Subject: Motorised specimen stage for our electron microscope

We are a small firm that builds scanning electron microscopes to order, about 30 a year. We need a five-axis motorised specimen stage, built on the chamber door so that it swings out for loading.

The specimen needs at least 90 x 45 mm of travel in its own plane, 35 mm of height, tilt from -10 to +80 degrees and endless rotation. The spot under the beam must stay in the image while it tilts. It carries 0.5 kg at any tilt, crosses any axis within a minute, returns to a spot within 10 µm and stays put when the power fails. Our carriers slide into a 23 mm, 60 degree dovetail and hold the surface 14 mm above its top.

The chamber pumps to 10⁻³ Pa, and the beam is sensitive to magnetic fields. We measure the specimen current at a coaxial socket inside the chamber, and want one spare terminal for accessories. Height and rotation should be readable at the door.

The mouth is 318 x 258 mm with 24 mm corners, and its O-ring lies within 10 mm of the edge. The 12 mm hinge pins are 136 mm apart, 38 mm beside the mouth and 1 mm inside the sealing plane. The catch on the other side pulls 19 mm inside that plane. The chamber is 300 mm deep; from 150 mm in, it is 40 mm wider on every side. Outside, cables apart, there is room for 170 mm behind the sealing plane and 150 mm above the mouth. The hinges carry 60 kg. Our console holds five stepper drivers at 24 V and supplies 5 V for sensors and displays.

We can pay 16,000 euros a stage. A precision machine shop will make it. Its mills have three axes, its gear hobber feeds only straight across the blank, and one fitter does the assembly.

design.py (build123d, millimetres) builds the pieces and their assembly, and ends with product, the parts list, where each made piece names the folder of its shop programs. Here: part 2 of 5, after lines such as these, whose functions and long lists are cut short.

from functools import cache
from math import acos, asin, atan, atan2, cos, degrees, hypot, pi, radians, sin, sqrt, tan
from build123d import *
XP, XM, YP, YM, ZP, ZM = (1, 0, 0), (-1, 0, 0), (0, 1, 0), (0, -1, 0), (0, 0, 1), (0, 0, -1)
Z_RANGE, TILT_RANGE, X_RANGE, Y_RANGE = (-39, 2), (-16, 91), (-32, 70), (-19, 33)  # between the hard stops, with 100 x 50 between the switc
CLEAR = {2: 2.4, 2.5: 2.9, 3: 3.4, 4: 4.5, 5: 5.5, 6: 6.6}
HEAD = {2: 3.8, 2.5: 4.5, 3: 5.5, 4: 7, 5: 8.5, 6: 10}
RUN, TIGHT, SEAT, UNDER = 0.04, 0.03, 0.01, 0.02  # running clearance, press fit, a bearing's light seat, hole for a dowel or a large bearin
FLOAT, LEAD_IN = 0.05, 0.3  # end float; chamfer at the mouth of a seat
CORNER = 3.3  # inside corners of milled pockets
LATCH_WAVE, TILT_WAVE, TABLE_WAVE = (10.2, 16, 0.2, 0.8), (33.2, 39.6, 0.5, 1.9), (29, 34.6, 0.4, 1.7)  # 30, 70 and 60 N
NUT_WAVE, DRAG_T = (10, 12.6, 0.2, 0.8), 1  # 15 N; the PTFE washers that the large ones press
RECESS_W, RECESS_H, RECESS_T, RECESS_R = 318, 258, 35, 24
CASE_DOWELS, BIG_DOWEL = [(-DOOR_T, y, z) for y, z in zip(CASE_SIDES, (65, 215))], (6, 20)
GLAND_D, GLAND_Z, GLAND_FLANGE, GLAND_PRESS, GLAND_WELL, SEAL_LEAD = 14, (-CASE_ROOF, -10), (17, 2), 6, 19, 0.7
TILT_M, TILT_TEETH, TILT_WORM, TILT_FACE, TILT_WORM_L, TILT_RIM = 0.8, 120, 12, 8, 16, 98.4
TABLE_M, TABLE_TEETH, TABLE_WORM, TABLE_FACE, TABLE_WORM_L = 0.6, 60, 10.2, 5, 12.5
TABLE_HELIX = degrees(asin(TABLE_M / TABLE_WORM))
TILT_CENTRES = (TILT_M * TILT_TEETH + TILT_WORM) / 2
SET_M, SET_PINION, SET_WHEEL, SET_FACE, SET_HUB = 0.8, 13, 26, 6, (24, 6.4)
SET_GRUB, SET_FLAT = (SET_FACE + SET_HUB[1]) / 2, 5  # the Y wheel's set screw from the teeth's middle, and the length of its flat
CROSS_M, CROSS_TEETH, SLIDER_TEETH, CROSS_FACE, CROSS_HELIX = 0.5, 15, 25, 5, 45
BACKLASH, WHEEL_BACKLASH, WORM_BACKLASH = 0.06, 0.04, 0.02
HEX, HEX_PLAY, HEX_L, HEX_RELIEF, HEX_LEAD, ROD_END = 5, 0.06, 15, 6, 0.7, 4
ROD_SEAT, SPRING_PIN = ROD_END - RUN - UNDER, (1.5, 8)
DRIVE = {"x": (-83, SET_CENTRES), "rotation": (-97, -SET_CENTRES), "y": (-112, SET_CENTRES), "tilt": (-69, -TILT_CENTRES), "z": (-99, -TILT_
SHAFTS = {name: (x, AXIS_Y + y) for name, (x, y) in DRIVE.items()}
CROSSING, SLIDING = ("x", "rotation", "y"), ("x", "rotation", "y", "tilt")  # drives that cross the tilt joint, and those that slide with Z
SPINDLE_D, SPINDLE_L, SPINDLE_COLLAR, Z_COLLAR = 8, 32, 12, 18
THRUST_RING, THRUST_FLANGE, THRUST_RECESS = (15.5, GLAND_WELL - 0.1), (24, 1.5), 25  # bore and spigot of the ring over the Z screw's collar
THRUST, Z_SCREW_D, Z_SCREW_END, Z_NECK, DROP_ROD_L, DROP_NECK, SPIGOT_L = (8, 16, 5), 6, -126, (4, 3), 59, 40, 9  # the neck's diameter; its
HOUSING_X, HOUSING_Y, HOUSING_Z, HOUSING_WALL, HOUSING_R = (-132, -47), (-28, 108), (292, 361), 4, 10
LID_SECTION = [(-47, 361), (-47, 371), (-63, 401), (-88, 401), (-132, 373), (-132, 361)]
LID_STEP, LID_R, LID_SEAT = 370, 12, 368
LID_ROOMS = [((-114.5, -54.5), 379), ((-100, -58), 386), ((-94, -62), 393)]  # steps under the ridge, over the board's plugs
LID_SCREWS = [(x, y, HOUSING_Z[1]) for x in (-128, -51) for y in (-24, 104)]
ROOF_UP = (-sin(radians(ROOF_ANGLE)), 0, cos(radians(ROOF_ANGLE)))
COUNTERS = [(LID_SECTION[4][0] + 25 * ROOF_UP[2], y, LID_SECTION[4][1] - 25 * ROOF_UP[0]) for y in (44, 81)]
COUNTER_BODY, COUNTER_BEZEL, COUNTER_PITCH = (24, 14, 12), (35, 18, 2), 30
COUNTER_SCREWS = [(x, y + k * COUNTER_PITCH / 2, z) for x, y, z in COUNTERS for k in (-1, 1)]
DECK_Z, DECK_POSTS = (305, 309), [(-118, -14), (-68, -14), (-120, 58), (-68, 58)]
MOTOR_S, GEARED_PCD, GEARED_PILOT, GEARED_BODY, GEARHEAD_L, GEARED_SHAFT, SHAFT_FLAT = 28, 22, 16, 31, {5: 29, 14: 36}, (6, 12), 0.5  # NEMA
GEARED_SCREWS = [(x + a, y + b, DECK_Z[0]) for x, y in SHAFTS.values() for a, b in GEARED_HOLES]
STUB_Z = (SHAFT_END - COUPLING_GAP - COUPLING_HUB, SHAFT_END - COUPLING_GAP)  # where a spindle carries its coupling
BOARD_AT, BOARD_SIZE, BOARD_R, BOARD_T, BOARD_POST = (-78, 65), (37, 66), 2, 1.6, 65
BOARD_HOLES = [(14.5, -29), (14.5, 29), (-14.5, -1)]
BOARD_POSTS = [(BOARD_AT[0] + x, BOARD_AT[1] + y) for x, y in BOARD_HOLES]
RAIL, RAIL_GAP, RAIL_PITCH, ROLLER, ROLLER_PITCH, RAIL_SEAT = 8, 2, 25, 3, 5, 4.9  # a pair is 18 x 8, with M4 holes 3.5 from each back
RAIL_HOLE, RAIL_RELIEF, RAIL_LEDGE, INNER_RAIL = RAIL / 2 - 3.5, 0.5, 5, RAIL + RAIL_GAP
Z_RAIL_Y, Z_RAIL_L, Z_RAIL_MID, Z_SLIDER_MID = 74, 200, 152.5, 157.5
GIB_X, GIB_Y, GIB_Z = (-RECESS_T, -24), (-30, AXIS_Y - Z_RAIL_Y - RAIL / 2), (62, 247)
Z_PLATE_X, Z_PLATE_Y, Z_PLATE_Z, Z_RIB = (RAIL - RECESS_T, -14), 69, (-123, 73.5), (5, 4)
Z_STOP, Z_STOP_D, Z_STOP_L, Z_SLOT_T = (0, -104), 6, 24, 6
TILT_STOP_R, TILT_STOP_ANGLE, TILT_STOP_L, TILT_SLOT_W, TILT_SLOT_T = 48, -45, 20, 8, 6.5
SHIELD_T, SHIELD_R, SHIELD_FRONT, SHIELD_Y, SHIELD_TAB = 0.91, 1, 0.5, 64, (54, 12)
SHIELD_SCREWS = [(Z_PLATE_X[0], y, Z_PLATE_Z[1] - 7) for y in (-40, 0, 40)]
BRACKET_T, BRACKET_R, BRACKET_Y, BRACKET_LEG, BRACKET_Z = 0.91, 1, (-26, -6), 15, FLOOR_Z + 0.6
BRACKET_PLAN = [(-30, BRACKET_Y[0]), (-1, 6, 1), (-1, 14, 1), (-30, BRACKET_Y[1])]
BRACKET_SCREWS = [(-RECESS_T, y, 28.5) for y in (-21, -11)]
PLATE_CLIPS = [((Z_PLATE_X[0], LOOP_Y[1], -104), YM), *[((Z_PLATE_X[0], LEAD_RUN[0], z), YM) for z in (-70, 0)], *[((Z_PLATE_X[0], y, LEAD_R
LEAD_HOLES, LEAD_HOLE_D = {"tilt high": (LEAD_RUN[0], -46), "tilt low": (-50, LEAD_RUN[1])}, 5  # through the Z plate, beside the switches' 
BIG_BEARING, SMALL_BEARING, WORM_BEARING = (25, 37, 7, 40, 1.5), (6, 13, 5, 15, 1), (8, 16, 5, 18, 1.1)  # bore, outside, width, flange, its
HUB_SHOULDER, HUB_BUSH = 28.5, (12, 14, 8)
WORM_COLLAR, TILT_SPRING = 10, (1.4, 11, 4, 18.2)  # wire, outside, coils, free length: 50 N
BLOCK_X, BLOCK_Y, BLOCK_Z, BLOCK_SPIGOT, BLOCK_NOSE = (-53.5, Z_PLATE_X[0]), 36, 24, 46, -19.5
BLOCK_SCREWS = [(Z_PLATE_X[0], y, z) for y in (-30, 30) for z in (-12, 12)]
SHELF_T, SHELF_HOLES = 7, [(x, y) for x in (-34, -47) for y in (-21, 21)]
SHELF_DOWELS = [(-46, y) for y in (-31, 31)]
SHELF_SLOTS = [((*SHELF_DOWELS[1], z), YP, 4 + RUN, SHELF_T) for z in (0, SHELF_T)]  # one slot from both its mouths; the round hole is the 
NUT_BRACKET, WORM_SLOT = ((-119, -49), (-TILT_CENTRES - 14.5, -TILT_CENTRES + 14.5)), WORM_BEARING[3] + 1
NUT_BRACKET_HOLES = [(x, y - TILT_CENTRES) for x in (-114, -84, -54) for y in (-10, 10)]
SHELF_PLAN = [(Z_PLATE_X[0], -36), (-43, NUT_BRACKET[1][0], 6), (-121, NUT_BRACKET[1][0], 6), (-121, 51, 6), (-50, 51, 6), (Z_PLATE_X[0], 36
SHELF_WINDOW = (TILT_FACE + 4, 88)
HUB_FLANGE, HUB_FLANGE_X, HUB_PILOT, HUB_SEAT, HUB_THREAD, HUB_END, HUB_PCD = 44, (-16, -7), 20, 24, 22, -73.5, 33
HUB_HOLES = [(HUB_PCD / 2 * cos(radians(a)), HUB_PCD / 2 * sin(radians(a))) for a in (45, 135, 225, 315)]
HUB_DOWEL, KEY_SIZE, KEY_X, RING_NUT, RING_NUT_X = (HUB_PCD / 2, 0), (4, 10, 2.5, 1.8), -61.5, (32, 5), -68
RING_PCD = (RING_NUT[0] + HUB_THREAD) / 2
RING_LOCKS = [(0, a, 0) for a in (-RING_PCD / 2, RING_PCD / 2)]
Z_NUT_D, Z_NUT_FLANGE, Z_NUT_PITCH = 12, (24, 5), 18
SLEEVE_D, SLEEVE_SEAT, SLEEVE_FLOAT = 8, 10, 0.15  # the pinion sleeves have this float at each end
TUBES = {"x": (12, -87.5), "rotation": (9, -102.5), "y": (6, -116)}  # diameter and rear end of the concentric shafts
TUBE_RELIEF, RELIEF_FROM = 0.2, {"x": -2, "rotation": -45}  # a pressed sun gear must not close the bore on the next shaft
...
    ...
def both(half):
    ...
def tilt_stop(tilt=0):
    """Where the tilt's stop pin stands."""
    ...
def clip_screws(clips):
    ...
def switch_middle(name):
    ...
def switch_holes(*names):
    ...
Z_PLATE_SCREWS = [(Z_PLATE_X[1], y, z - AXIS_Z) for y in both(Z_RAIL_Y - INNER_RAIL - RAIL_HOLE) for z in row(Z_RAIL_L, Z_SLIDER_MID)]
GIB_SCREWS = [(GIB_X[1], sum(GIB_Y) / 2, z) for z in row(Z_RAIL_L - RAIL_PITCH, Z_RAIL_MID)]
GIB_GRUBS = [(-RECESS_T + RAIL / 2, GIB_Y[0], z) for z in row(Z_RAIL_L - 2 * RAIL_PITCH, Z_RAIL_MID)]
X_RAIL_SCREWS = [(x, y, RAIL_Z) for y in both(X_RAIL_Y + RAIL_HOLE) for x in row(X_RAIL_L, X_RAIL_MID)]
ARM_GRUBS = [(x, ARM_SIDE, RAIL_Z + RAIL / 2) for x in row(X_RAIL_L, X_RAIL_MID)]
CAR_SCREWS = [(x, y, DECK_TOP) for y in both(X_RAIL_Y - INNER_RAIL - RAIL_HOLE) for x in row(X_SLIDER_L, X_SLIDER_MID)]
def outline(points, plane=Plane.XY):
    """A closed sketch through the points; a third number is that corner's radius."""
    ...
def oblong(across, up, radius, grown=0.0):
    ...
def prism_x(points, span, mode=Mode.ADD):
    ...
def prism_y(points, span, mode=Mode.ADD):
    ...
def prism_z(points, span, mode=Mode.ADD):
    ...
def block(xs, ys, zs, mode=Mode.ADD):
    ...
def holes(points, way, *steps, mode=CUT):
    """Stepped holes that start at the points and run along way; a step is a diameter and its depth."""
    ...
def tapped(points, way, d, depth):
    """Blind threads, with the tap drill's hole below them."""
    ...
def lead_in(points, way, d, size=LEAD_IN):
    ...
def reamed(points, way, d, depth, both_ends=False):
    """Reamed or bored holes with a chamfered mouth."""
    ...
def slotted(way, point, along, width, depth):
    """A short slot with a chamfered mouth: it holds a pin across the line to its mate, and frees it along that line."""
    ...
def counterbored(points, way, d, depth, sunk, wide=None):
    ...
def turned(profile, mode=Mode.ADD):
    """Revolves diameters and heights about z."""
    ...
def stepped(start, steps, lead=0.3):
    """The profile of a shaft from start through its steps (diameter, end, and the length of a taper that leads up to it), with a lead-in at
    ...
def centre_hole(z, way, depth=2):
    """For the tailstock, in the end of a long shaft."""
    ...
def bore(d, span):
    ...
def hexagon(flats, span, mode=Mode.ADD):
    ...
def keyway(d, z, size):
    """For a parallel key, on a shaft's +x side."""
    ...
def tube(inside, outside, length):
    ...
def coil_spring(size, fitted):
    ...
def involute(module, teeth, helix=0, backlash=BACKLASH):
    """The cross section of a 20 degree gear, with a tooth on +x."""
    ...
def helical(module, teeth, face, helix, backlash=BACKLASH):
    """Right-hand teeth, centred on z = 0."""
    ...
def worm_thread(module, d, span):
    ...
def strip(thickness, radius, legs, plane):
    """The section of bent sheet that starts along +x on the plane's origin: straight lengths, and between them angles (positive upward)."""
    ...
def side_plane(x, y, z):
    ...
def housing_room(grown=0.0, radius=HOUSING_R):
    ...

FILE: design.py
def make_lid():
    with BuildPart() as lid:
        prism_y(LID_SECTION, HOUSING_Y)
        prism_z(oblong(HOUSING_X, HOUSING_Y, 1), (HOUSING_Z[1], LID_SECTION[2][1]), Mode.INTERSECT)
        prism_z(housing_room(radius=LID_R), (HOUSING_Z[1], LID_STEP), CUT)
        for span, roof in LID_ROOMS:
            prism_z(oblong(span, (HOUSING_Y[0] + HOUSING_WALL, HOUSING_Y[1] - HOUSING_WALL), HOUSING_R), (LID_STEP, roof), CUT)
        for x, y, _ in LID_SCREWS:  # corner notches for the screw heads
            a, b = (x + (-6 if x < sum(HOUSING_X) / 2 else 6), y + (-6 if y < sum(HOUSING_Y) / 2 else 6))
            prism_z(oblong((a - 9.5, a + 9.5), (b - 9.5, b + 9.5), 3.5), (LID_SEAT, LID_SECTION[2][1]), CUT)
        holes(LID_SCREWS, ZP, (CLEAR[3], LID_SEAT - HOUSING_Z[1]))
        with BuildSketch(*[Plane(origin=p, x_dir=YP, z_dir=ROOF_UP) for p in COUNTERS]):
            RectangleRounded(COUNTER_BODY[0] + 0.4, COUNTER_BODY[1] + 0.4, CORNER)
        extrude(amount=-COUNTER_BODY[2] - 1, mode=CUT)
        tapped(COUNTER_SCREWS, tuple(-Vector(ROOF_UP)), 2, 4)
    return lid.part


def make_motor_deck():
    with BuildPart() as deck:
        prism_z(housing_room(-0.5), DECK_Z)
        for points, d in ((SHAFTS.values(), GEARED_PILOT + 0.1), (GEARED_SCREWS, CLEAR[3]), (DECK_POSTS, CLEAR[4]), (BOARD_POSTS, 3)):
            holes([(*p[:2], DECK_Z[0]) for p in points], ZP, (d, DECK_Z[1] - DECK_Z[0]))
    return deck.part


def make_junction_board():
    with BuildPart() as board:
        prism_z(oblong(both(BOARD_SIZE[0] / 2), both(BOARD_SIZE[1] / 2), BOARD_R), (0, BOARD_T))
        holes([(x, y, 0) for x, y in BOARD_HOLES], ZP, (3.2, BOARD_T))
    return board.part


def neck_taper(d):
    """The length over which the Z screw's neck rises to that diameter."""
    return (d - Z_NECK[0]) / 2 * Z_NECK[1]


def spindle(start, below, collar_z, collar):
    """A spindle through its gland, with a collar, and a stub with a flat for its coupling; z = 0 on the gear case's roof."""
    d = GEARED_SHAFT[0]
    turned(stepped(start, [*below, (SPINDLE_D - RUN, collar_z, *([neck_taper(SPINDLE_D - RUN)] if below else [])), (collar, STUB_Z[0]), (d - UNDER, STUB_Z[1])], 0.6))
    block(both(d), (d / 2 - SHAFT_FLAT, d), (STUB_Z[0] + 0.5, STUB_Z[1]), CUT)


def make_spindle():
    with BuildPart() as piece:
        spindle(-SPINDLE_L, [], GLAND_Z[1] + FLOAT, SPINDLE_COLLAR)
        bore(ROD_SEAT, (-SPINDLE_L, SPIGOT_L + 1 - SPINDLE_L))
    return piece.part


Z_THREAD_END = -SPINDLE_L - DROP_NECK


def make_z_screw():
    """The thread passes clear through the gland's O-rings, which ride up the taper onto the journal; the neck gives where gland and nut are out of line."""
    neck, taper = Z_NECK[0], neck_taper(Z_SCREW_D)
    with BuildPart() as screw:
        spindle(Z_SCREW_END, [(Z_SCREW_D, Z_THREAD_END + taper), (neck, -SPINDLE_L, taper)], GLAND_Z[1] + THRUST[2], Z_COLLAR)  # M6
        centre_hole(Z_SCREW_END, ZP, 2.6)
    return screw.part


def make_thrust_ring():
    """Takes the Z screw's thrust when it drives down against a stop, and keeps it off the gearhead. The housing holds its flange on the roof, and its foot stands just clear of the collar."""
    (inside, spigot), foot = THRUST_RING, STUB_Z[0] + 2 * FLOAT
    with BuildPart() as ring:
        turned(stepped(foot, [(spigot, 0), THRUST_FLANGE]))
        bore(inside, (foot, THRUST_FLANGE[1]))
        lead_in([(0, 0, foot)], ZP, inside)
    return ring.part


def hexagon_rod(length, first, second=0):
    """Drawn hexagon bar from z = 0, with round ends beyond it."""
    d = ROD_END - RUN
    hexagon(HEX, (0, length))
    turned([(0, -first), (d - 0.6, -first), (d, 0.3 - first), (d, 0), (0, 0)])
    if second:
        turned([(0, length), (d, length), (d, length + second - 0.3), (d - 0.6, length + second), (0, length + second)])


def make_drop_rod():
    """The long round neck gives where spindle and sleeve are out of line; the pointed end finds the sleeve."""
    with BuildPart() as rod:
        hexagon_rod(DROP_ROD_L, DROP_NECK + SPIGOT_L)
        turned([(ROD_END, DROP_ROD_L), (HEX_RELIEF, DROP_ROD_L), (HEX_RELIEF, DROP_ROD_L - 1.5)], CUT)
        centre_hole(-DROP_NECK - SPIGOT_L, ZP)
    return rod.part


# Z slide

def make_gib():
    with BuildPart() as gib:
        block(GIB_X, GIB_Y, GIB_Z)
        counterbored(GIB_SCREWS, XM, 2.5, GIB_X[1] - GIB_X[0], 5)
        holes(GIB_GRUBS, YP, (3, GIB_Y[1] - GIB_Y[0]))
    return gib.part


def make_floor_bracket():
    start = BRACKET_PLAN[0][0]
    with BuildPart() as bracket:
        prism_z(BRACKET_PLAN, (BRACKET_Z, BRACKET_Z + BRACKET_T))
        section = strip(BRACKET_T, BRACKET_R, (start + RECESS_T - BRACKET_R - BRACKET_T, 90, BRACKET_LEG), Plane(origin=(start, BRACKET_Y[0], BRACKET_Z), x_dir=XM, z_dir=YP))
        extrude(section, amount=BRACKET_Y[1] - BRACKET_Y[0], dir=YP)
        holes(BRACKET_SCREWS, XP, (CLEAR[4], BRACKET_T))
    return bracket.part


def make_z_plate():
    thick, short = Z_PLATE_X[1] - Z_PLATE_X[0], degrees((TILT_SLOT_W - Z_STOP_D) / 2 / TILT_STOP_R)
    with BuildPart() as plate:
        block(Z_PLATE_X, both(Z_PLATE_Y), Z_PLATE_Z)
        back = Z_RAIL_Y - INNER_RAIL - RAIL / 2
        for span in ((-back, Z_RIB[0] - back), (back - Z_RIB[0], back)):  # the moving rails bear on these ribs
            block((Z_PLATE_X[0] - Z_RIB[1], Z_PLATE_X[0]), span, Z_PLATE_Z)
        with BuildSketch(Plane.YZ.offset(Z_PLATE_X[1])):  # tilt stops
            SlotArc(Edge.make_three_point_arc(*[tilt_stop(a) for a in (TILT_RANGE[0] + short, 0, TILT_RANGE[1] - short)]), TILT_SLOT_W)
        extrude(amount=TILT_SLOT_T, dir=XM, mode=CUT)
        reamed([(Z_PLATE_X[0], 0, 0)], XP, BLOCK_SPIGOT, thick)
        counterbored(Z_PLATE_SCREWS, XM, 4, thick, 4.2)
        counterbored([(Z_PLATE_X[1], y, z) for _, y, z in BLOCK_SCREWS], XM, 5, thick, 5.5)
        reamed([(Z_PLATE_X[0], *Z_STOP)], XP, Z_STOP_D - UNDER, thick)
        holes([switch_middle("tilt high"), switch_middle("tilt low")], XP, SWITCH_SEAT)
        tapped(switch_holes("tilt high", "tilt low"), XM, 2, 4.6)
        tapped(SHIELD_SCREWS, XP, 3, 6.5)
        tapped(clip_screws(PLATE_CLIPS), XP, 3, 5.5)
        reamed([(Z_PLATE_X[0], *p) for p in LEAD_HOLES.values()], XP, LEAD_HOLE_D, thick, both_ends=True)
    return plate.part


def make_shield():
    rear, under = Z_PLATE_X[0] + SHIELD_R + 2, Z_PLATE_Z[1] + SHIELD_R
    with BuildPart() as shield:
        block((rear, SHIELD_FRONT), both(SHIELD_Y), (under, under + SHIELD_T))
        extrude(strip(SHIELD_T, SHIELD_R, (2, -90, SHIELD_TAB[1]), Plane(origin=(rear, 0, under), x_dir=XM, z_dir=YP)), amount=SHIELD_TAB[0], both=True)
        holes(SHIELD_SCREWS, XM, (CLEAR[3], SHIELD_T))
    return shield.part


def make_bearing_block():
    with BuildPart() as housing:
        block(BLOCK_X, both(BLOCK_Y), both(BLOCK_Z))
        holes([(BLOCK_X[1], 0, 0)], XP, (BLOCK_SPIGOT - RUN, BLOCK_NOSE - BLOCK_X[1]), mode=Mode.ADD)
        reamed([(BLOCK_X[0], 0, 0)], XP, BIG_BEARING[1] - UNDER, BLOCK_NOSE - BLOCK_X[0], both_ends=True)
        tapped(BLOCK_SCREWS, XM, 5, 10.5)
        for z, way in ((BLOCK_Z, ZM), (-BLOCK_Z, ZP)):
            tapped([(x, y, z) for x, y in SHELF_HOLES], way, 4, 10.5)
            reamed([(x, y, z) for x, y in SHELF_DOWELS], way, 4, 10)
    return housing.part


def make_shelf():
    (x, _), (nut_x, nut_y) = DRIVE["tilt"], DRIVE["z"]
    with BuildPart() as shelf:
        prism_z(SHELF_PLAN, (0, SHELF_T))
        prism_z(oblong((x - SHELF_WINDOW[0] / 2, x + SHELF_WINDOW[0] / 2), both(SHELF_WINDOW[1] / 2), CORNER), (0, SHELF_T), CUT)
        reamed([(*DRIVE[k], 0) for k in CROSSING], ZP, SLEEVE_D + 2, SHELF_T, both_ends=True)
        reamed([(*DRIVE["tilt"], 0)], ZP, WORM_BEARING[1] - SEAT, SHELF_T, both_ends=True)
        reamed([(*SHELF_DOWELS[0], 0)], ZP, 4, SHELF_T, both_ends=True)
        for way, slot in zip((ZP, ZM), SHELF_SLOTS):
            slotted(way, *slot)
        reamed([(nut_x, nut_y, 0)], ZP, Z_NUT_D, SHELF_T)
        holes([(nut_x + a, nut_y, 0) for a in both(Z_NUT_PITCH / 2)], ZP, (CLEAR[3], SHELF_T))
        holes([(*p, 0) for p in SHELF_HOLES + NUT_BRACKET_HOLES], ZP, (CLEAR[4], SHELF_T))
    return shelf.part


def make_nut_bracket():
    """Ties the two shelves into a box, and carries the stage's weight from the Z nut round the worm to the bearing block's side"""
    (x, y), (flange, thick) = DRIVE["tilt"], Z_NUT_FLANGE
    with BuildPart() as bracket:
        prism_z(oblong(*NUT_BRACKET, 3), both(BLOCK_Z))
        with BuildSketch(Plane.XY):
            SlotCenterPoint((x, y + WORM_SLOT), (x, y), WORM_SLOT)
        extrude(amount=BLOCK_Z, both=True, mode=CUT)
        holes([(*DRIVE["z"], BLOCK_Z)], ZM, (flange + 1, thick + 1), (Z_SCREW_D + 3, 2 * BLOCK_Z))
        for z, way in ((BLOCK_Z, ZM), (-BLOCK_Z, ZP)):
            tapped([(*p, z) for p in NUT_BRACKET_HOLES], way, 4, 10.5)
    return bracket.part


def make_z_nut():
    flange, thick = Z_NUT_FLANGE
    with BuildPart() as nut:
        turned(stepped(-thick, [(flange, 0), (Z_NUT_D - RUN, SHELF_T)]))
        bore(Z_SCREW_D, (-thick, SHELF_T))  # M6
        lead_in([(0, 0, SHELF_T)], ZM, Z_SCREW_D, 0.5)
        holes([(a, 0, -thick) for a in both(Z_NUT_PITCH / 2)], ZP, (3, thick))
    return nut.part


# Tilt axis; z of these pieces is the stage's x

FRONT_BEARING_X, REAR_BEARING_X = BLOCK_NOSE + BIG_BEARING[4], BLOCK_X[0] - BIG_BEARING[4]
SLEEVE_END, SLEEVE_SHOULDER, WORM_SHOULDER = BLOCK_Z + 6.5, BLOCK_Z - 1 - SLEEVE_FLOAT, BLOCK_Z - WORM_BEARING[4]
HUB_FRONT = LAYER["x"] - 2 * FLOAT


def make_tilt_hub():
    with BuildPart() as hub:
        turned(stepped(HUB_END, [(HUB_THREAD, RING_NUT_X - 1.1), (HUB_THREAD - 1.5, RING_NUT_X + 0.5), (HUB_SEAT - 0.02, REAR_BEARING_X + 0.5), (BIG_BEARING[0] + SEAT, FRONT_BEARING_X),
                                 (HUB_SHOULDER, HUB_FLANGE_X[0]), (HUB_FLANGE, HUB_FLANGE_X[1]), (HUB_PILOT - RUN, HUB_FRONT)], 0.6))  # M22 x 1
        reamed([(0, 0, HUB_END)], ZP, HUB_BUSH[1], HUB_FRONT - HUB_END, both_ends=True)
        thick = HUB_FLANGE_X[1] - HUB_FLANGE_X[0]
        holes([(*p, HUB_FLANGE_X[0]) for p in HUB_HOLES], ZP, (4, thick))
        holes([(*HUB_DOWEL, HUB_FLANGE_X[0])], ZP, (4 - UNDER, thick))
        keyway(HUB_SEAT, KEY_X, KEY_SIZE)
    return hub.part


def make_hub_spacer():
    """Takes the ring nut's force from inner ring to inner ring; it is ground to suit the pair, for a preload of about 100 N."""
    return tube(BIG_BEARING[0] + 0.1, HUB_SHOULDER, FRONT_BEARING_X - REAR_BEARING_X - 2 * BIG_BEARING[2])

def throated_section(z):
    """The tilt wheel's teeth at z from its middle, as the worm's thread generates them there; a tooth is on +x."""
    pitch, worm, step = TILT_M * TILT_TEETH / 2, TILT_WORM / 2, 2 * pi / TILT_TEETH
    root = TILT_CENTRES - sqrt((worm + 1.25 * TILT_M) ** 2 - z**2)
    tip = min(TILT_RIM / 2, TILT_CENTRES - sqrt((worm - TILT_M) ** 2 - z**2))

    def rack(height, side):
        return side * (pi * TILT_M / 4 - WHEEL_BACKLASH / 2 + (hypot(z, worm - height) - worm) * tan(radians(20))) + TILT_M / 2 * atan2(z, worm - height)

    def flank(radius, side, turn):
        height = radius - pitch
        for _ in range(8):
            contact = -height * 0.002 / (rack(height + 0.001, side) - rack(height - 0.001, side))
            height = sqrt(radius**2 - contact**2) - pitch
        angle = turn + atan2(contact, pitch + height) - (contact - rack(height, side)) / pitch
        return (radius * cos(angle), radius * sin(angle), z)

    edges = []
    for turn in (k * step for k in range(TILT_TEETH)):
        rising, falling = ([flank(r, side, turn) for r in (root, (root + tip) / 2, tip)][::-side] for side in (-1, 1))
        edges += [Edge.make_three_point_arc(*rising), Edge.make_line(rising[-1], falling[0]), Edge.make_three_point_arc(*falling), Edge.make_line(falling[-1], flank(root, -1, turn + step))]
    return Face(Wire(edges))


def make_tilt_wheel():
    """A bought, throated wheel that wraps the worm and bears on it along a line."""
    nose = REAR_BEARING_X - DRIVE["tilt"][0]
    step = nose - TILT_WAVE[3] - DRAG_T  # runs on the drag washer
    with BuildPart() as wheel:
        loft([throated_section(k * TILT_FACE / 4) for k in range(-2, 3)])
        turned([(0, TILT_FACE / 2), (40, TILT_FACE / 2), (40, step), (TILT_WAVE[0] - 0.4, step), (TILT_WAVE[0] - 0.4, nose), (0, nose)])
        bore(RING_NUT[0] + 2, (-TILT_FACE / 2, RING_NUT_X - DRIVE["tilt"][0]))
        bore(HUB_SEAT, (-TILT_FACE / 2, nose))
        block((0, HUB_SEAT / 2 + KEY_SIZE[3]), both(KEY_SIZE[0] / 2), (-TILT_FACE / 2, nose), CUT)
    return wheel.part


def make_ring_nut():
    d, thick = RING_NUT
    with BuildPart() as nut:
        turned(stepped(0, [(d, thick)]))
        bore(HUB_THREAD, (0, thick))  # M22 x 1
        holes([(a, 0, 0) for a in both(RING_PCD / 2)], ZP, (2.5, thick))  # for a pin spanner
        holes(RING_LOCKS, ZP, (2.5, thick))  # M2.5 screws jam the nut against the wheel
    return nut.part


def hexagon_bore(start, end):
    """Slides on a hexagon rod: broached from start, relieved toward end."""
    stop = start + HEX_L * (1 if end > start else -1)
    hexagon(HEX + HEX_PLAY, sorted((start, stop)), CUT)
    bore(HEX_RELIEF, sorted((stop, end)))
    lead_in([(0, 0, start)], ZP if end > start else ZM, HEX, HEX_LEAD)


def make_tilt_worm():
    half, neck = TILT_WORM_L / 2, TILT_WORM - 2.5 * TILT_M - 0.2
    with BuildPart() as worm:
        turned(stepped(-SLEEVE_END, [(WORM_BEARING[0], -WORM_SHOULDER), (neck, -half), (TILT_WORM + 2 * TILT_M, half), (neck, WORM_COLLAR), (WORM_BEARING[0], SLEEVE_END)]))
        worm_thread(TILT_M, TILT_WORM, both(half))
        hexagon_bore(SLEEVE_END, -SLEEVE_END)
    return worm.part


def make_tilt_worm_spring():
    """Holds the worm down on its lower ball bearing, the way that the tilted cradle presses it too."""
    return coil_spring(TILT_SPRING, WORM_SHOULDER - WORM_COLLAR)


def make_pinion_sleeve():
    """The pinion's seat is knurled."""
    half = SET_FACE / 2
    with BuildPart() as sleeve:
        turned(stepped(-SLEEVE_END, [(SLEEVE_D - RUN, -SLEEVE_SHOULDER), (SLEEVE_SEAT - 0.2, -half), (SLEEVE_SEAT + 1.5 * TIGHT, half, 1), (12, SLEEVE_SHOULDER), (SLEEVE_D - RUN, SLEEVE_END)]))
        hexagon_bore(SLEEVE_END, -SLEEVE_END)
    return sleeve.part


def tube_steps(name):
    """A concentric shaft: the close seat of its wheel, its lands and the waist between them, the seat of its sun gear, and for the innermost a journal in the bridge."""
    d = TUBES[name][0]
    if name in WAISTS:
        rear, front = WAISTS[name]
        running = [(d - RUN, rear + WAIST_TAPER), (d - WAIST, front, WAIST_TAPER), (d - RUN, LAYER[name], WAIST_TAPER)]
    else:
        running = [(d - RUN, LAYER[name])]
    return [(d - SEAT, DRIVE[name][0] + SET_FACE / 2 + SET_HUB[1]), *running, (d + TIGHT, LAYER[name] + SPUR_FACE + SPUR_BOSS), *([(4 - RUN, BORE_X - 0.1)] if name == "y" else [])]


Y_FLAT, Y_FLAT_X = TUBES["y"][0] / 2 - SHAFT_FLAT, [DRIVE["y"][0] + SET_GRUB + side for side in both(SET_FLAT / 2)]


def concentric_shaft(name, inside=None):
    with BuildPart() as shaft:
        turned(stepped(TUBES[name][1], tube_steps(name)))
        if inside:
            bore(TUBES[inside][0], (TUBES[name][1], BORE_X))
            bore(TUBES[inside][0] + TUBE_RELIEF, (RELIEF_FROM[name], BORE_X))
        else:
            centre_hole(TUBES[name][1], ZP)
            centre_hole(tube_steps(name)[-1][1], ZM)
            block(both(SET_FLAT), (Y_FLAT, SET_HUB[0]), Y_FLAT_X, CUT)
    return shaft.part


def make_outer_tube():
    return concentric_shaft("x", "rotation")


def make_middle_tube():
    return concentric_shaft("rotation", "y")


def make_inner_shaft():
    return concentric_shaft("y")


# Spur trains

def spur(teeth, hole, boss_d, boss_l, recess=False, key=None):
    with BuildPart() as gear:
        extrude(involute(SPUR_M, teeth), amount=SPUR_FACE, dir=ZP)
        holes([(0, 0, SPUR_FACE)], ZP, (boss_d, boss_l), mode=Mode.ADD)
        bore(hole, (0, SPUR_FACE + boss_l))
        if recess:
            bore(STUD_RECESS[0], (0, STUD_RECESS[1]))
        if key:
            block((0, hole / 2 + key[3]), both(key[0] / 2), (0, SPUR_FACE + boss_l), CUT)
    return gear.part


ROD_BUSH_X = (POCKET_X - 0.75 - FLOAT, OPENING_X + 0.75 + FLOAT)
X_BEARING_X = (POCKET_X - SMALL_BEARING[4], FACE_X - 0.5)
SPURS = {"x_sun": (SUN_TEETH, TUBES["x"][0], 16, SPUR_BOSS), "rotation_sun": (SUN_TEETH, TUBES["rotation"][0], 16, SPUR_BOSS), "y_sun": (SUN_TEETH, TUBES["y"][0], 16, SPUR_BOSS),
         "idler": (IDLER_TEETH, STUD_D, 16, SPUR_BOSS, True), "x_idler": (X_IDLER_TEETH, STUD_D, 16, LAYER["x"] - BACK_X - FLOAT, True),
         "rod_pinion": (SUN_TEETH, ROD_SEAT, 10, ROD_BUSH_X[0] - LAYER["rotation"] - SPUR_FACE), "x_pinion": (SUN_TEETH, SMALL_BEARING[0] + UNDER, 10.5, X_BEARING_X[0] - LAYER["x"] - SPUR_FACE)}


def make_x_sun():
    return spur(*SPURS["x_sun"])


def make_rotation_sun():
    return spur(*SPURS["rotation_sun"])


def make_y_sun():
    return spur(*SPURS["y_sun"])


def make_idler():
    return spur(*SPURS["idler"])


def make_x_idler():
    return spur(*SPURS["x_idler"])


def make_rod_pinion():
    return spur(*SPURS["rod_pinion"])


def make_x_pinion():
    return spur(*SPURS["x_pinion"], key=X_KEY_SIZE)


def make_x_spacer():
    """Takes the nut's force from inner ring to inner ring; it is ground to suit the pair, so that the X screw has no end play."""
    return tube(SMALL_BEARING[0] + 0.1, X_SCREW_D, X_BEARING_X[1] - X_BEARING_X[0] - 2 * SMALL_BEARING[2])


STUD_SUNK = 3


def make_idler_stud():
    head = LAYER["rotation"] + STUD_HEAD[1] + FLOAT
    with BuildPart() as stud:
        turned(stepped(head - STUD_HEAD[1], [(STUD_HEAD[0], head), (STUD_D - RUN, POCKET_X + STUD_SUNK)], 0.2))
        tapped([(0, 0, POCKET_X + STUD_SUNK)], ZM, 3, 6.5)
    return stud.part


def make_x_idler_stud():
    head = LAYER["x"] + SPUR_FACE - STUD_HEAD[1] - FLOAT
    with BuildPart() as stud:
        turned(stepped(HUB_FLANGE_X[1] + 0.5, [(5 + TIGHT, BACK_X), (STUD_D - RUN, head), (STUD_HEAD[0], head + STUD_HEAD[1])], 0.2))
    return stud.part


# Cradle

def make_tilt_plate():
    thick = BACK_X - HUB_FLANGE_X[1]
    with BuildPart() as plate:
        prism_x(TILT_PLATE_OUTLINE, (HUB_FLANGE_X[1], BACK_X))
        for point, d in (((0, 0), HUB_PILOT), (HUB_DOWEL, 4), (X_IDLER, 5), (tilt_stop(), Z_STOP_D - UNDER)):
            reamed([(BACK_X, *point)], XM, d, thick, both_ends=True)
        reamed([(BACK_X, *p) for p in UPRIGHT_DOWELS], XM, BIG_DOWEL[0], thick)
        holes([(BACK_X, *X_SCREW)], XM, (12, thick))  # clears the X screw's nut
        counterbored([(BACK_X, *p) for p in HUB_HOLES], XM, 4, thick, 4.2)
        holes([(BACK_X, y, z) for _, y, z in UPRIGHT_SCREWS], XM, (4, thick))
    return plate.part


def swing_circle(span):
    """Nothing of the cradle lies further from the tilt axis."""
    holes([(span[0], 0, 0)], XP, (2 * SWING_R, span[1] - span[0]), mode=Mode.INTERSECT)


def make_upright():
    thick = FACE_X - BACK_X
    with BuildPart() as upright:
        prism_x(UPRIGHT_OUTLINE, (BACK_X, SPLIT_X))
        swing_circle((BACK_X, SPLIT_X))
        prism_x([(-90, GUSSET_Z), (GUSSET_Y, GUSSET_Z), (GUSSET_Y, DECK_TOP, CORNER), *TROUGH, (ARM_WALL, GUSSET_Z), (90, GUSSET_Z), (90, 90), (-90, 90)], (FACE_X, SPLIT_X), CUT)
        fillet([e for e in upright.edges().filter_by(Axis.Y) if abs(e.center().X - FACE_X) + abs(e.center().Z - GUSSET_Z) < 0.01], GUSSET_R)
        with BuildSketch(Plane(origin=(0, *BEVEL_AT), x_dir=XP, z_dir=YM)):  # the far shoulder clears the lens
            Polygon((FACE_X, BEVEL_R), (FACE_X, BEVEL_R + thick + 1), (BACK_X - 1, BEVEL_R + thick + 1), align=None)
        revolve(axis=Axis((0, *BEVEL_AT), XP), mode=CUT)
        holes([(FACE_X, 0, 0)], XM, (BORE_D, thick))
        lead_in([(FACE_X, 0, 0)], XM, BORE_D, 2)
        prism_x(SHOULDER_FLAT[0], (BACK_X, BACK_X + SHOULDER_FLAT[1]), CUT)
        with BuildSketch(Plane.YZ.offset(BACK_X)):  # gear pocket
            with Locations(X_IDLER):
                Circle(47)
            with Locations(X_SCREW, *RODS.values()):
                Circle(12)
        extrude(amount=POCKET_X - BACK_X, dir=XP, mode=CUT)
        prism_x(BRIDGE_OUTLINE, (BACK_X, BORE_X), CUT)
        for name, rod in RODS.items():
            with BuildSketch(Plane.YZ.offset(OPENING_X)):
                SlotCenterPoint(tuple((a + b) / 2 for a, b in zip(rod, OPENINGS[name])), rod, OPENING_W)
            extrude(amount=FACE_X - OPENING_X, dir=XP, mode=CUT)
            reamed([(POCKET_X, *rod)], XP, 5.5, OPENING_X - POCKET_X, both_ends=True)
        holes([(X_BEARING_X[1] - SMALL_BEARING[4], *X_SCREW)], XP, (SMALL_BEARING[3] + 0.5, 2))
        reamed([(POCKET_X, *X_SCREW)], XP, SMALL_BEARING[1] - SEAT, X_BEARING_X[1] - SMALL_BEARING[4] - POCKET_X, both_ends=True)
        holes([(POCKET_X, *IDLER)], XP, (STUD_D, STUD_SUNK))
        counterbored([*BRIDGE_SCREWS, (FACE_X, *IDLER)], XM, 3, thick, 6, 7)
        for points, sunk in zip((LONG_SCREWS, SHORT_SCREWS), UPRIGHT_SUNK):
            counterbored(points, XM, 4, thick, sunk, 8.5)
        lead_in([*BRIDGE_SCREWS, (FACE_X, *IDLER)], XM, 7, COUNTERSINK)
        lead_in(UPRIGHT_SCREWS[:1] + UPRIGHT_SCREWS[2:], XM, 8.5, COUNTERSINK)  # all but the one in the bevel
        reamed([(BACK_X, *UPRIGHT_DOWELS[0])], XP, BIG_DOWEL[0], UPRIGHT_DOWEL_SUNK)
        slotted(XP, *UPRIGHT_SLOT)
        holes([SHOULDER_HOLE], SHOULDER_WAY, (3.4, 4))
        holes([(FACE_X, *p) for p in VENTS], XM, (2, 4))
        holes([(FACE_X, *SPOT)], XM, (SPOT_D, 1.5))
        holes([(FACE_X, SPOT[0] + a, SPOT[1]) for a in both(4)], XM, (2, 5))
        holes(SIDE_VENTS, YP, (2.5, 19))  # vent the screw holes
        lead_in(SIDE_VENTS, YP, 2.5, COUNTERSINK)
        counterbored([(BACK_X, *p) for p in ARM_SCREWS], XP, 4, SPLIT_X - BACK_X, SPLIT_X - BACK_X - ARM_GRIP)
        reamed([(SPLIT_X, *ARM_DOWELS[0])], XM, 4, 9)
        slotted(XM, *ARM_SLOT)
        tapped([STOP_SCREW], ZM, 4, 7.5)
    return upright.part


X_STOP_PIN = (CAR_X[0] + 6 + X_RANGE[1] + 2, X_STOP_Y, ARM_FLOOR)
ARM_SECTION = [(ARM_SIDE, -104), *KEEL, (FLANK + ARM_TOP * FLANK_RUN, ARM_TOP), (RAIL_BACK + ARM_TOP - DECK_TOP, ARM_TOP), *[p[:2] for p in reversed(TROUGH[:-1])], (ARM_SIDE, DECK_TOP)]


def make_arm():
    with BuildPart() as arm:
        prism_x(ARM_SECTION, (SPLIT_X, TIP_X))
        for span in ((-RAIL_BACK, -RAIL_PAD), (RAIL_PAD, RAIL_BACK)):  # under the fixed rails; the moving ones run clear
            block((SPLIT_X, TIP_X), span, (TROUGH_LEDGE, RAIL_Z))
        swing_circle((SPLIT_X, TIP_X))
        tapped(X_RAIL_SCREWS, ZM, 3, 7)
        holes(ARM_GRUBS, YP, (3, -ARM_SIDE - RAIL_BACK))
        tapped([(SPLIT_X, *p) for p in ARM_SCREWS], XP, 4, 9.5)
        reamed([(SPLIT_X, *p) for p in ARM_DOWELS], XP, 4, 9)
        reamed([X_STOP_PIN], ZM, 4 - UNDER, 8)
        tapped(switch_holes("x low", "x high"), ZM, 2, 4.6)
        holes([CLIP_SCREWS[0][0]], YP, (3, -ARM_SIDE - RAIL_BACK))
        tapped([p for p, _ in CLIP_SCREWS[1:]], XM, 4, 7)
        block(TERMINAL_KEY, (TERMINAL_SEAT, UPRIGHT_Y), (ARM_FLOOR, ARM_TOP), CUT)  # keys the terminal block
        tapped([TERMINAL_SCREW], YM, 3, 5.8)
        holes([TIP_HOLE], XM, (3.4, 6))
        holes([WALL_HOLE], YM, (2.5, 12))
    return arm.part


def make_bridge():
    thick = BORE_X - POCKET_X
    with BuildPart() as bridge:
        with BuildSketch(Plane.YZ.offset(POCKET_X)):
            add(outline(BRIDGE_OUTLINE))
            offset(amount=-RUN)
        extrude(amount=thick, dir=XP)
        reamed([(POCKET_X, 0, 0)], XP, 4, thick)
        holes([(BORE_X, y, z) for _, y, z in BRIDGE_SCREWS + KEEPERS], XM, (3, thick))
    return bridge.part


def make_keeper():
    with BuildPart() as keeper:
        block(both(KEEPER[0] / 2), both(KEEPER[1] / 2), (0, KEEPER[2]))
        bore(CLEAR[3], (0, KEEPER[2]))
    return keeper.part


def make_stop_block():
    (rear, front), (near, far), top = STOP_X, STOP_Y, UPRIGHT_TOP + STOP_H
    with BuildPart() as stop:
        prism_z([(rear, near), (front, near, 7), (front, far, 7), (rear, far)], (UPRIGHT_TOP, top))
        counterbored([(*STOP_SCREW[:2], top)], ZM, 4, STOP_H, 4.3)
    return stop.part


def make_terminal_block():
    """It stands out over the arm's far wall, 200 mm behind the chamber's mouth; at full tilt it stays within the door's outline."""
    with BuildPart() as terminal:
        prism_x(TERMINAL_OUTLINE, TERMINAL_X)
        holes([TERMINAL_SCREW], YP, (CLEAR[3], TERMINAL_LEG))
        holes([TERMINAL_CLAMP], ZM, (HEAD[2.5] + 0.5, 2.5), (2.5, 9))  # an M2.5 screw takes an accessory's tag
        holes([(TERMINAL_X[0], *TERMINAL_PIN)], XP, (SOLDER_PIN[0], TERMINAL_X[1] - TERMINAL_X[0]))
    return terminal.part


def make_x_screw():
    with BuildPart() as screw:
        turned(stepped(X_TAIL[0], [(THIN_NUT[0], X_TAIL[1]), (3.8, X_TAIL[1] + X_TAIL_GROOVE), (SMALL_BEARING[0], X_BEARING_X[1]),
                                   (X_SCREW_D, X_SCREW_GROOVE[0]), (6.6, X_SCREW_GROOVE[1]), (X_SCREW_D, X_SCREW_END)], 0.6))  # M5 at the tail, M8 x 1 beyond the groove
        keyway(SMALL_BEARING[0], X_KEY_X, X_KEY_SIZE)
        centre_hole(X_SCREW_END, ZM, 3)
    return screw.part


def make_drive_rod():
    with BuildPart() as rod:
        hexagon_rod(ROD_FRONT - ROD_BUSH_X[1], ROD_BUSH_X[1] - LAYER["rotation"])
    return rod.part


# X carriage

CAR_BEVEL, X_SPRUNG_X = RAIL_BACK - 1, X_NUT_TAIL - NUT_WAVE[3]


def make_x_carriage():
    (near, far), floor = CAR_TROUGH
    under = DECK_TOP + RAIL_RELIEF
    keel = [(RAIL_PAD, under), (RAIL_PAD, DECK_TOP), (CAR_KEEL[0], DECK_TOP), CAR_KEEL]  # the moving rails bear on its sides
    section = [(CAR_NEAR, CAR_TOP), (CAR_NEAR, under), *[(-y, z) for y, z in keel], *keel[::-1], (CAR_BEVEL, under), (FAR_Y[1], under + FAR_Y[1] - CAR_BEVEL),
               (FAR_Y[1], FAR_TOP), (FAR_Y[0], FAR_TOP), (FAR_Y[0], LEDGE[1]), LEDGE, (LEDGE[0], CAR_TOP)]
    wall, boss, notch = (FRONT_WALL_X, CAR_X[1]), RIB_X[1] - 3, CAR_SCREWS[3][0]
    with BuildPart() as carriage:
        prism_x(section, CAR_X)
        block(RIB_X, (near, far), (CAR_TOP, RIB_TOP))
        prism_z([(RIB_X[0], 0), (RIB_X[0], near), (boss, near, CORNER), (boss, POST_Y[1]), (FRONT_WALL_X, POST_Y[1], CORNER), (FRONT_WALL_X, CAR_NEAR), (CAR_X[1], CAR_NEAR), (CAR_X[1], 0)],
                (CAR_TOP, LEDGE[1]))  # takes the front post
        for span in ((CAR_X[0] - 10, RIB_X[0]), (RIB_X[1], CAR_X[1] + 10)):
            prism_z(oblong(span, (near, far), CORNER), (floor, RIB_TOP), CUT)
        block(wall, (CAR_NEAR, near), (CAR_TOP, -70))  # take the Y switches
        block(wall, (far, far + 13), (CAR_TOP, -70))
        block(wall, (-22, 7), (floor, -84))  # takes the nut
        prism_z(oblong((RIB_X[1], FRONT_WALL_X), (CAR_NEAR - 10, POST_Y[1]), CORNER), (DECK_TOP, CAR_TOP), CUT)
        block((notch - 4, notch + 4), (CAR_NEAR, near), (DECK_TOP + 2, LEDGE[1]), CUT)  # clears a rail screw
        block(*X_LUG)  # strikes the X switches
        half = [(WALL_BOSS / 2, WALL_SEAT[0]), (WALL_BOSS / 2, FAR_Y[0], WALL_BOSS_R), (WALL_BOSS, FAR_Y[0]), (WALL_BOSS, FAR_Y[1])]
        prism_z([(Y_SCREW_X + k * x, *rest) for k in both(1) for x, *rest in half[::k]], (LEDGE[1], WALL_BOSS_TOP))  # for the Y screw's bearing pair
        behind = X_SPRUNG_X - SPRUNG_NUT_L["x"] - 0.2
        block((behind, X_SPRUNG_X), both(X_NUT_Y), (X_SCREW[1] + SPRUNG_NUT / 2 + 0.1, CAR_KEEL[1]))  # keeps the sprung nut from turning
        block((behind - 3, behind), both(X_NUT_Y), (X_SCREW[1] + X_SCREW_D / 2 + 0.5, CAR_KEEL[1]))  # backs it while the screw's tip enters
        holes([CAR_HOLE], XM, (3.4, 4))
        block((CAR_X[0], CAR_X[0] + 6), (X_STOP_Y - 4, X_STOP_Y + 4), (-102, CAR_KEEL[1]))  # meets the stop pin
        reamed([(RIB_X[0], *rod) for rod in RODS.values()], XP, SLEEVE_D + 2, RIB_X[1] - RIB_X[0])
        counterbored([(x, y, LEDGE[1]) for x, y, _ in CAR_SCREWS], ZM, 4, LEDGE[1] - DECK_TOP, LEDGE[1] - DECK_TOP - 2, 7.4)
        counterbored([(x, y, DECK_TOP) for x, y, _ in REAR_POST_SCREWS], ZP, 2.5, CAR_TOP - DECK_TOP, 3.1, REAR_POST_SEAT)
        holes(FRONT_POST_SCREWS, YP, (3, near - POST_Y[1]))
        reamed([(GUIDE_X[0], FAR_Y[1], CROSS_Z)], YM, GUIDE_D, FAR_Y[1] - FAR_Y[0])
        slotted(YM, *GUIDE_SLOT)
        reamed([(WORM_X, FAR_Y[1], CROSS_Z)], YM, WALL_BEARING[1] - SEAT, FAR_Y[1] - FAR_Y[0])
        holes([(Y_SCREW_X, FAR_Y[1], CROSS_Z)], YM, (WALL_WELL, FAR_Y[1] - WALL_SEAT[1]))
        reamed([(Y_SCREW_X, WALL_SEAT[1], CROSS_Z)], YM, WALL_BEARING[1] - SEAT, WALL_SEAT[1] - WALL_SEAT[0])
        tapped(switch_holes("y low", "y high"), XM, 2, wall[1] - wall[0])
        holes(X_NUT_SCREWS, XM, (3, wall[1] - wall[0]))
        tapped([EYE_SCREW], ZM, 2.5, 5.3)
    return carriage.part


def post(span, foot, guide_x, shaft_x, seat):
    block(span, POST_Y, (foot, POST_TOP))
    reamed([(guide_x, POST_Y[1], CROSS_Z)], YM, GUIDE_D, GUIDE_SUNK)
    holes([(guide_x, POST_Y[0], CROSS_Z)], YP, (CLEAR[3], POST_Y[1] - POST_Y[0]))
    reamed([(shaft_x, POST_Y[1], CROSS_Z)], YM, *seat)


def make_rear_post():
    with BuildPart() as piece:
        post(REAR_POST_X, CAR_TOP, GUIDE_X[0], WORM_X, (5.5, 4.3))
        holes([(GUIDE_X[0], sum(POST_Y) / 2, POST_TOP)], ZM, (3, POST_TOP - CROSS_Z))
        tapped(REAR_POST_SCREWS, ZP, 2.5, 7)
    return piece.part


def make_front_post():
    with BuildPart() as piece:
        post(FRONT_POST_X, DECK_TOP + RAIL_RELIEF, GUIDE_X[1], Y_SCREW_X, (POST_BEARING[1] - SEAT, POST_BEARING[2] + 0.7))
        holes([(FRONT_POST_X[1], sum(POST_Y) / 2, CROSS_Z)], XM, (3, FRONT_POST_X[1] - GUIDE_X[1]))
        counterbored([(x, POST_Y[0], z) for x, _, z in FRONT_POST_SCREWS], YP, 3, POST_Y[1] - POST_Y[0], 3.2)
    return piece.part


def make_x_nut():
    with BuildPart() as nut:
        block(X_NUT_X, both(X_NUT_Y), X_NUT_Z)
        block((X_NUT_TAIL, X_NUT_X[0]), both(X_NUT_Y), (X_NUT_Z[0], CAR_KEEL[1] - 0.5))
        holes([(X_NUT_X[1], *X_SCREW)], XM, (X_SCREW_D, X_NUT_X[1] - X_NUT_TAIL), (X_SCREW_D + 0.6, X_NUT_X[1] - X_NUT_TAIL - X_NUT_THREAD))  # M8 x 1 in the tail
        counterbored([(X_NUT_X[1], y, z) for _, y, z in X_NUT_SCREWS], XM, 3, X_NUT_X[1] - X_NUT_X[0], 3.2)
    return nut.part


def sprung_nut(d, length):
    """A wave spring on its spigot holds it off the fixed nut, so the two bear on opposite flanks; of its four ways up, the one is taken that gives the spring its height."""
    with BuildPart() as nut:
        prism_z(oblong(both(SPRUNG_NUT / 2), both(SPRUNG_NUT / 2), CORNER + 0.2), (-length, 0))
        holes([(0, 0, 0)], ZP, (NUT_WAVE[0] - 0.2, SPRUNG_SPIGOT), mode=Mode.ADD)
        bore(d, (-length, SPRUNG_SPIGOT))
    return nut.part


def make_x_sprung_nut():
    return sprung_nut(X_SCREW_D, SPRUNG_NUT_L["x"])  # M8 x 1


def make_y_sprung_nut():
    return sprung_nut(Y_SCREW_D, SPRUNG_NUT_L["y"])  # M6


SLIDERS = {"rotation": (RIB_X[0] - WORM_X, 3), "y": (Y_SCREW_X - RIB_X[1], 18)}  # from the gear's middle to the rib, and the tail beyond the rib
RING_WIRE, RING_GROOVE = 0.8, 0.9


def slider_steps(name):
    reach, tail = SLIDERS[name]
    ring = reach + RIB_X[1] - RIB_X[0]
    return [(11, reach - FLOAT), (SLEEVE_D - RUN, ring), (SLEEVE_D - RING_WIRE, ring + RING_GROOVE), (SLEEVE_D - RUN, ring + tail)]


def slider(name):
    """A helical gear whose long hub slides on a drive rod; the hexagon is at the end toward the upright."""
    steps = slider_steps(name)
    ends = (-CROSS_FACE / 2, steps[-1][1])
    with BuildPart() as gear:
        helical(CROSS_M, SLIDER_TEETH, CROSS_FACE, CROSS_HELIX)
        turned([(0, CROSS_FACE / 2), (steps[0][0], CROSS_FACE / 2), *stepped(CROSS_FACE / 2, steps)[3:]])
        hexagon_bore(*(ends if name == "rotation" else ends[::-1]))
    return gear.part


def make_rotation_slider():
    return slider("rotation")


def make_y_slider():
    return slider("y")


POST_BUSH_Y = POST_Y[1] + 0.75 + FLOAT

def pinned_gear(name, hole, hub_end):
    """A helical gear that slips on its shaft; a spring pin through the long hub drives it."""
    span = sorted((0, hub_end - RODS[name][0]))
    with BuildPart() as gear:
        helical(CROSS_M, CROSS_TEETH, CROSS_FACE, CROSS_HELIX)
        holes([(0, 0, span[0])], ZP, (GEAR_HUB, span[1] - span[0]), mode=Mode.ADD)
        bore(hole, (span[0] - CROSS_FACE, span[1] + CROSS_FACE))
        holes([(GEAR_HUB, 0, GEAR_PINS[name] - RODS[name][0])], XM, (SPRING_PIN[0], 2 * GEAR_HUB))
    return gear.part


def make_rotation_gear():
    return pinned_gear("rotation", ROD_END, POST_BUSH_Y)


def make_y_gear():
    return pinned_gear("y", Y_SHANK, Y_GEAR_END)


CROSS_ROD_Y = RODS["rotation"][0] + CROSS_FACE / 2


def make_cross_rod():
    with BuildPart() as rod:
        hexagon_rod(FAR_Y[0] - FLOAT - CROSS_ROD_Y, CROSS_ROD_Y - POST_Y[1] + 3, 4)
        holes([(0, -HEX, GEAR_PINS["rotation"] - CROSS_ROD_Y)], YP, (SPRING_PIN[0], 2 * HEX))
        centre_hole(POST_Y[1] - 3 - CROSS_ROD_Y, ZP)
    return rod.part


Y_THREAD, WALL_BEARING_Y = (POST_Y[1] + 1, RODS["y"][0] - CROSS_FACE / 2), (WALL_SEAT[0] - WALL_BEARING[4], WALL_SEAT[1] + WALL_BEARING[4])


def make_y_screw():
    """Its shank passes through the nuts' thread. A nut clamps it in the bearing pair of the far wall, which takes the thrust both ways; the near end floats."""
    start, groove = POST_Y[1] - POST_BEARING[2], Y_TAIL[0] - Y_TAIL_GROOVE
    with BuildPart() as screw:
        turned(stepped(start, [(POST_BEARING[0], POST_Y[1] + POST_FLOAT), (4.8, Y_THREAD[0]), (Y_SCREW_D, Y_THREAD[1]), (Y_SHANK - UNDER, WALL_BEARING_Y[0]),
                               (WALL_BEARING[0], groove), (2.3, Y_TAIL[0]), (Y_THIN_NUT[0], Y_TAIL[1])]))  # M6, and M3 at the tail
        holes([(Y_SHANK, 0, GEAR_PINS["y"])], XM, (SPRING_PIN[0], 2 * Y_SHANK))
        centre_hole(start, ZP)
    return screw.part


def make_y_spacer():
    """Takes the nut's force from inner ring to inner ring; it is ground to suit the pair, so that the Y screw has no end play."""
    return tube(WALL_BEARING[0] + 0.1, 5.2, WALL_BEARING_Y[1] - WALL_BEARING_Y[0] - 2 * WALL_BEARING[2])


def make_lead_eye():
    foot, web, top = EYE_LEGS
    with BuildPart() as eye:
        extrude(strip(EYE_T, EYE_R, (foot, 90, web, -90, top), side_plane(EYE_X, EYE_Y[1], FAR_TOP)), amount=EYE_Y[1] - EYE_Y[0])
        holes([EYE_SCREW], ZP, (2.7, EYE_T))
        holes(LOOP_HOLES, ZP, (LOOP_WIRE + 0.1, EYE_T))
    return eye.part


def make_lead_loop():
    with BuildPart() as loop:
        with BuildLine(Plane.XZ) as path:
            Line((-LOOP_R, 0), (-LOOP_R, LOOP_LEG))
            ThreePointArc((-LOOP_R, LOOP_LEG), (0, LOOP_LEG + LOOP_R), (LOOP_R, LOOP_LEG))
            Line((LOOP_R, LOOP_LEG), (LOOP_R, 0))
        with BuildSketch(Plane(origin=(-LOOP_R, 0, 0))):
            Circle(LOOP_WIRE / 2)
        sweep(path=path.line)
    return loop.part


# Y carriage and table

WORM_SPAN = (WORM_Y, WORM_Y + TABLE_WORM_L)
TABLE_BEARING_Z, DRAG_Z = SLED_Z[1] - RING_SUNK, CROSS_Z + TABLE_FACE / 2
WORM_ENDS = (WORM_SEATS[0] - TABLE_WORM_BEARING[2], WORM_SEATS[1] + TABLE_WORM_BEARING[2])


def make_y_carriage():
    length, tunnel = SLED_Y[1] - SLED_Y[0], (SLED_Z[0], TUNNEL_TOP)
    near, far = [(x - w / 2, x + w / 2) for x, w in ((WORM_X, TUNNEL_W), (Y_SCREW_X, SPRUNG_NUT + 0.2))]
    with BuildPart() as sled:
        block(SLED_X, SLED_Y, SLED_Z)
        block(SLED_RELIEF[0], SLED_Y, (SLED_Z[0], SLED_RELIEF[1]), CUT)
        prism_z(oblong(near, (SLED_Y[0] - 10, TUNNEL_END), CORNER), tunnel, CUT)
        prism_z(oblong(far, (Y_NUT_SEAT[1], SLED_Y[1] + 10), CORNER), tunnel, CUT)
        prism_z([(Y_SCREW_X, SLED_Y[1] - 7), (Y_SCREW_X + 7, SLED_Y[1]), (Y_SCREW_X - 7, SLED_Y[1])], tunnel, CUT)  # flares the far tunnel's mouth for the wall's boss
        prism_z(oblong(near, (SLED_Y[0] - 10, TUNNEL_END + 3.5), CORNER), (SLED_Z[0], SLED_Z[0] + GEAR_RELIEF), CUT)  # these two clear the slider gears
        block(far, SLED_Y, (SLED_Z[0], SLED_Z[0] + GEAR_RELIEF), CUT)
        prism_y(oblong(far, (SLED_Z[0] - 10, TUNNEL_TOP), CORNER), (SLED_Y[0], Y_NUT_SEAT[0]), CUT)  # keeps the sprung nut from turning
        holes([(*TABLE, SLED_Z[0])], ZP, (38.4, 11), (TABLE_WAVE[1] + 0.4, DRAG_Z + DRAG_T + TABLE_WAVE[3] - SLED_Z[0]), (30, SLED_Z[1] - SLED_Z[0]))  # room for the wheel and its drag spring
        holes([(*TABLE, SLED_Z[1])], ZM, (ROLLER_RING[1], RING_SUNK), (RING_LIP, RING_SUNK + 0.5))
        reamed([(x, SLED_Y[0], CROSS_Z) for x in GUIDE_X], YP, GUIDE_D + 2, length, both_ends=True)
        reamed([(WORM_X, SLED_Y[1], CROSS_Z)], YM, TABLE_WORM_BEARING[1], SLED_Y[1] - WORM_ENDS[0])  # bored to its floor: only on this shoulder does the near bearing clear the wheel
        holes([(WORM_X, SLED_Y[1], CROSS_Z)], YM, (10, SLED_Y[1] - TUNNEL_END + CORNER))
        reamed([(Y_SCREW_X, Y_NUT_SEAT[0], CROSS_Z)], YP, Y_NUT[0], Y_NUT[1] + CORNER)
        tapped([(TABLE[0] + x, TABLE[1] + y, SLED_Z[1]) for x, y in FLANGE_HOLES], ZM, 3, 5.2)
        tapped(STRIKER_SCREWS, XM, 2.5, 5)
    return sled.part


def make_y_nut():
    with BuildPart() as nut:
        turned(stepped(-Y_NUT_FLANGE, [(NUT_WAVE[1], 0), (Y_NUT[0] + TIGHT, Y_NUT[1])], 0.2))
        bore(Y_SCREW_D, (-Y_NUT_FLANGE, Y_NUT[1]))  # M6
    return nut.part


def make_striker():
    with BuildPart() as striker:
        block((SLED_X[1], SLED_X[1] + STRIKER_T), STRIKER_Y, STRIKER_Z)
        holes(STRIKER_SCREWS, XP, (CLEAR[2.5], STRIKER_T))
    return striker.part


def make_table_worm():
    (start, end), seats, ends = ([y - TABLE[1] for y in span] for span in (WORM_SPAN, WORM_SEATS, WORM_ENDS))
    journal = TABLE_WORM_BEARING[0]
    with BuildPart() as worm:
        turned(stepped(ends[0], [(journal, seats[0]), (journal + 1.2, start), (TABLE_WORM + 2 * TABLE_M, end), (journal + 1.2, seats[1]), (journal, ends[1])]))
        worm_thread(TABLE_M, TABLE_WORM, seats)
        hexagon_bore(*ends)
    return worm.part


def make_table_worm_spring():
    """Presses the far bearing, the worm and the near bearing against the carriage's shoulder."""
    return coil_spring(TABLE_SPRING, SLED_Y[1] - WORM_PLUG[1] - WORM_ENDS[1])


def make_worm_plug():
    """Pressed in flush, behind the spring."""
    hole, length = WORM_PLUG
    with BuildPart() as plug:
        turned(stepped(0, [(TABLE_WORM_BEARING[1] + TIGHT, length)]))
        bore(hole, (0, length))
    return plug.part


WHEEL_TOP = TABLE_BEARING_Z - CROSS_Z


def make_table_wheel():
    with BuildPart() as wheel:
        helical(TABLE_M, TABLE_TEETH, TABLE_FACE, TABLE_HELIX, WHEEL_BACKLASH)  # hobbed straight across, with no throat
        holes([(0, 0, TABLE_FACE / 2)], ZP, (TABLE_WAVE[0] - 0.6, WHEEL_TOP - TABLE_FACE / 2), mode=Mode.ADD)
        bore(TABLE_PILOT, (-TABLE_FACE / 2, WHEEL_TOP))
        counterbored([(*p, -TABLE_FACE / 2) for p in TABLE_HOLES], ZP, 3, WHEEL_TOP + TABLE_FACE / 2, 3.2)
    return wheel.part


WIPER_AT = moved((0, 0, 0), heading(WIPER_ANGLE), WIPER_R)[:2]
FLANGE_SEAT = ROLLER_RING[2] - RING_SUNK


def make_flange():
    """It stands clear of the carriage and bears on the split ring alone, whatever that ring's width; its four screws, drawn down crosswise to 0.3 N m, press the ring shut with 2 kN."""
    with BuildPart() as flange:
        turned(stepped(FLANGE_GAP, [(FLANGE_D, FLANGE_T)], 0.4))
        block(both(FLANGE_D), (-FLANGE_D, FLANGE_FLAT), (0, FLANGE_T), CUT)
        reamed([(0, 0, FLANGE_GAP)], ZP, ROLLER_RING[1], FLANGE_SEAT - FLANGE_GAP)
        bore(RING_LIP, (0, FLANGE_T))
        holes([(x - TABLE[0], y - TABLE[1], 0) for x, y, _ in switch_holes("rotation index")], ZP, (2, FLANGE_T))  # M2
        holes([(*p, 0) for p in FLANGE_HOLES], ZP, (CLEAR[3], FLANGE_T))
        with BuildSketch(Plane.XY.offset(FLANGE_FOOT)):
            with PolarLocations(FLANGE_PCD / 2 + 4, 4, 45):
                SlotCenterToCenter(8, 7.6)
        extrude(amount=FLANGE_T, mode=CUT)
        holes([(*WIPER_AT, 0)], ZP, (3, FLANGE_T))
    return flange.part
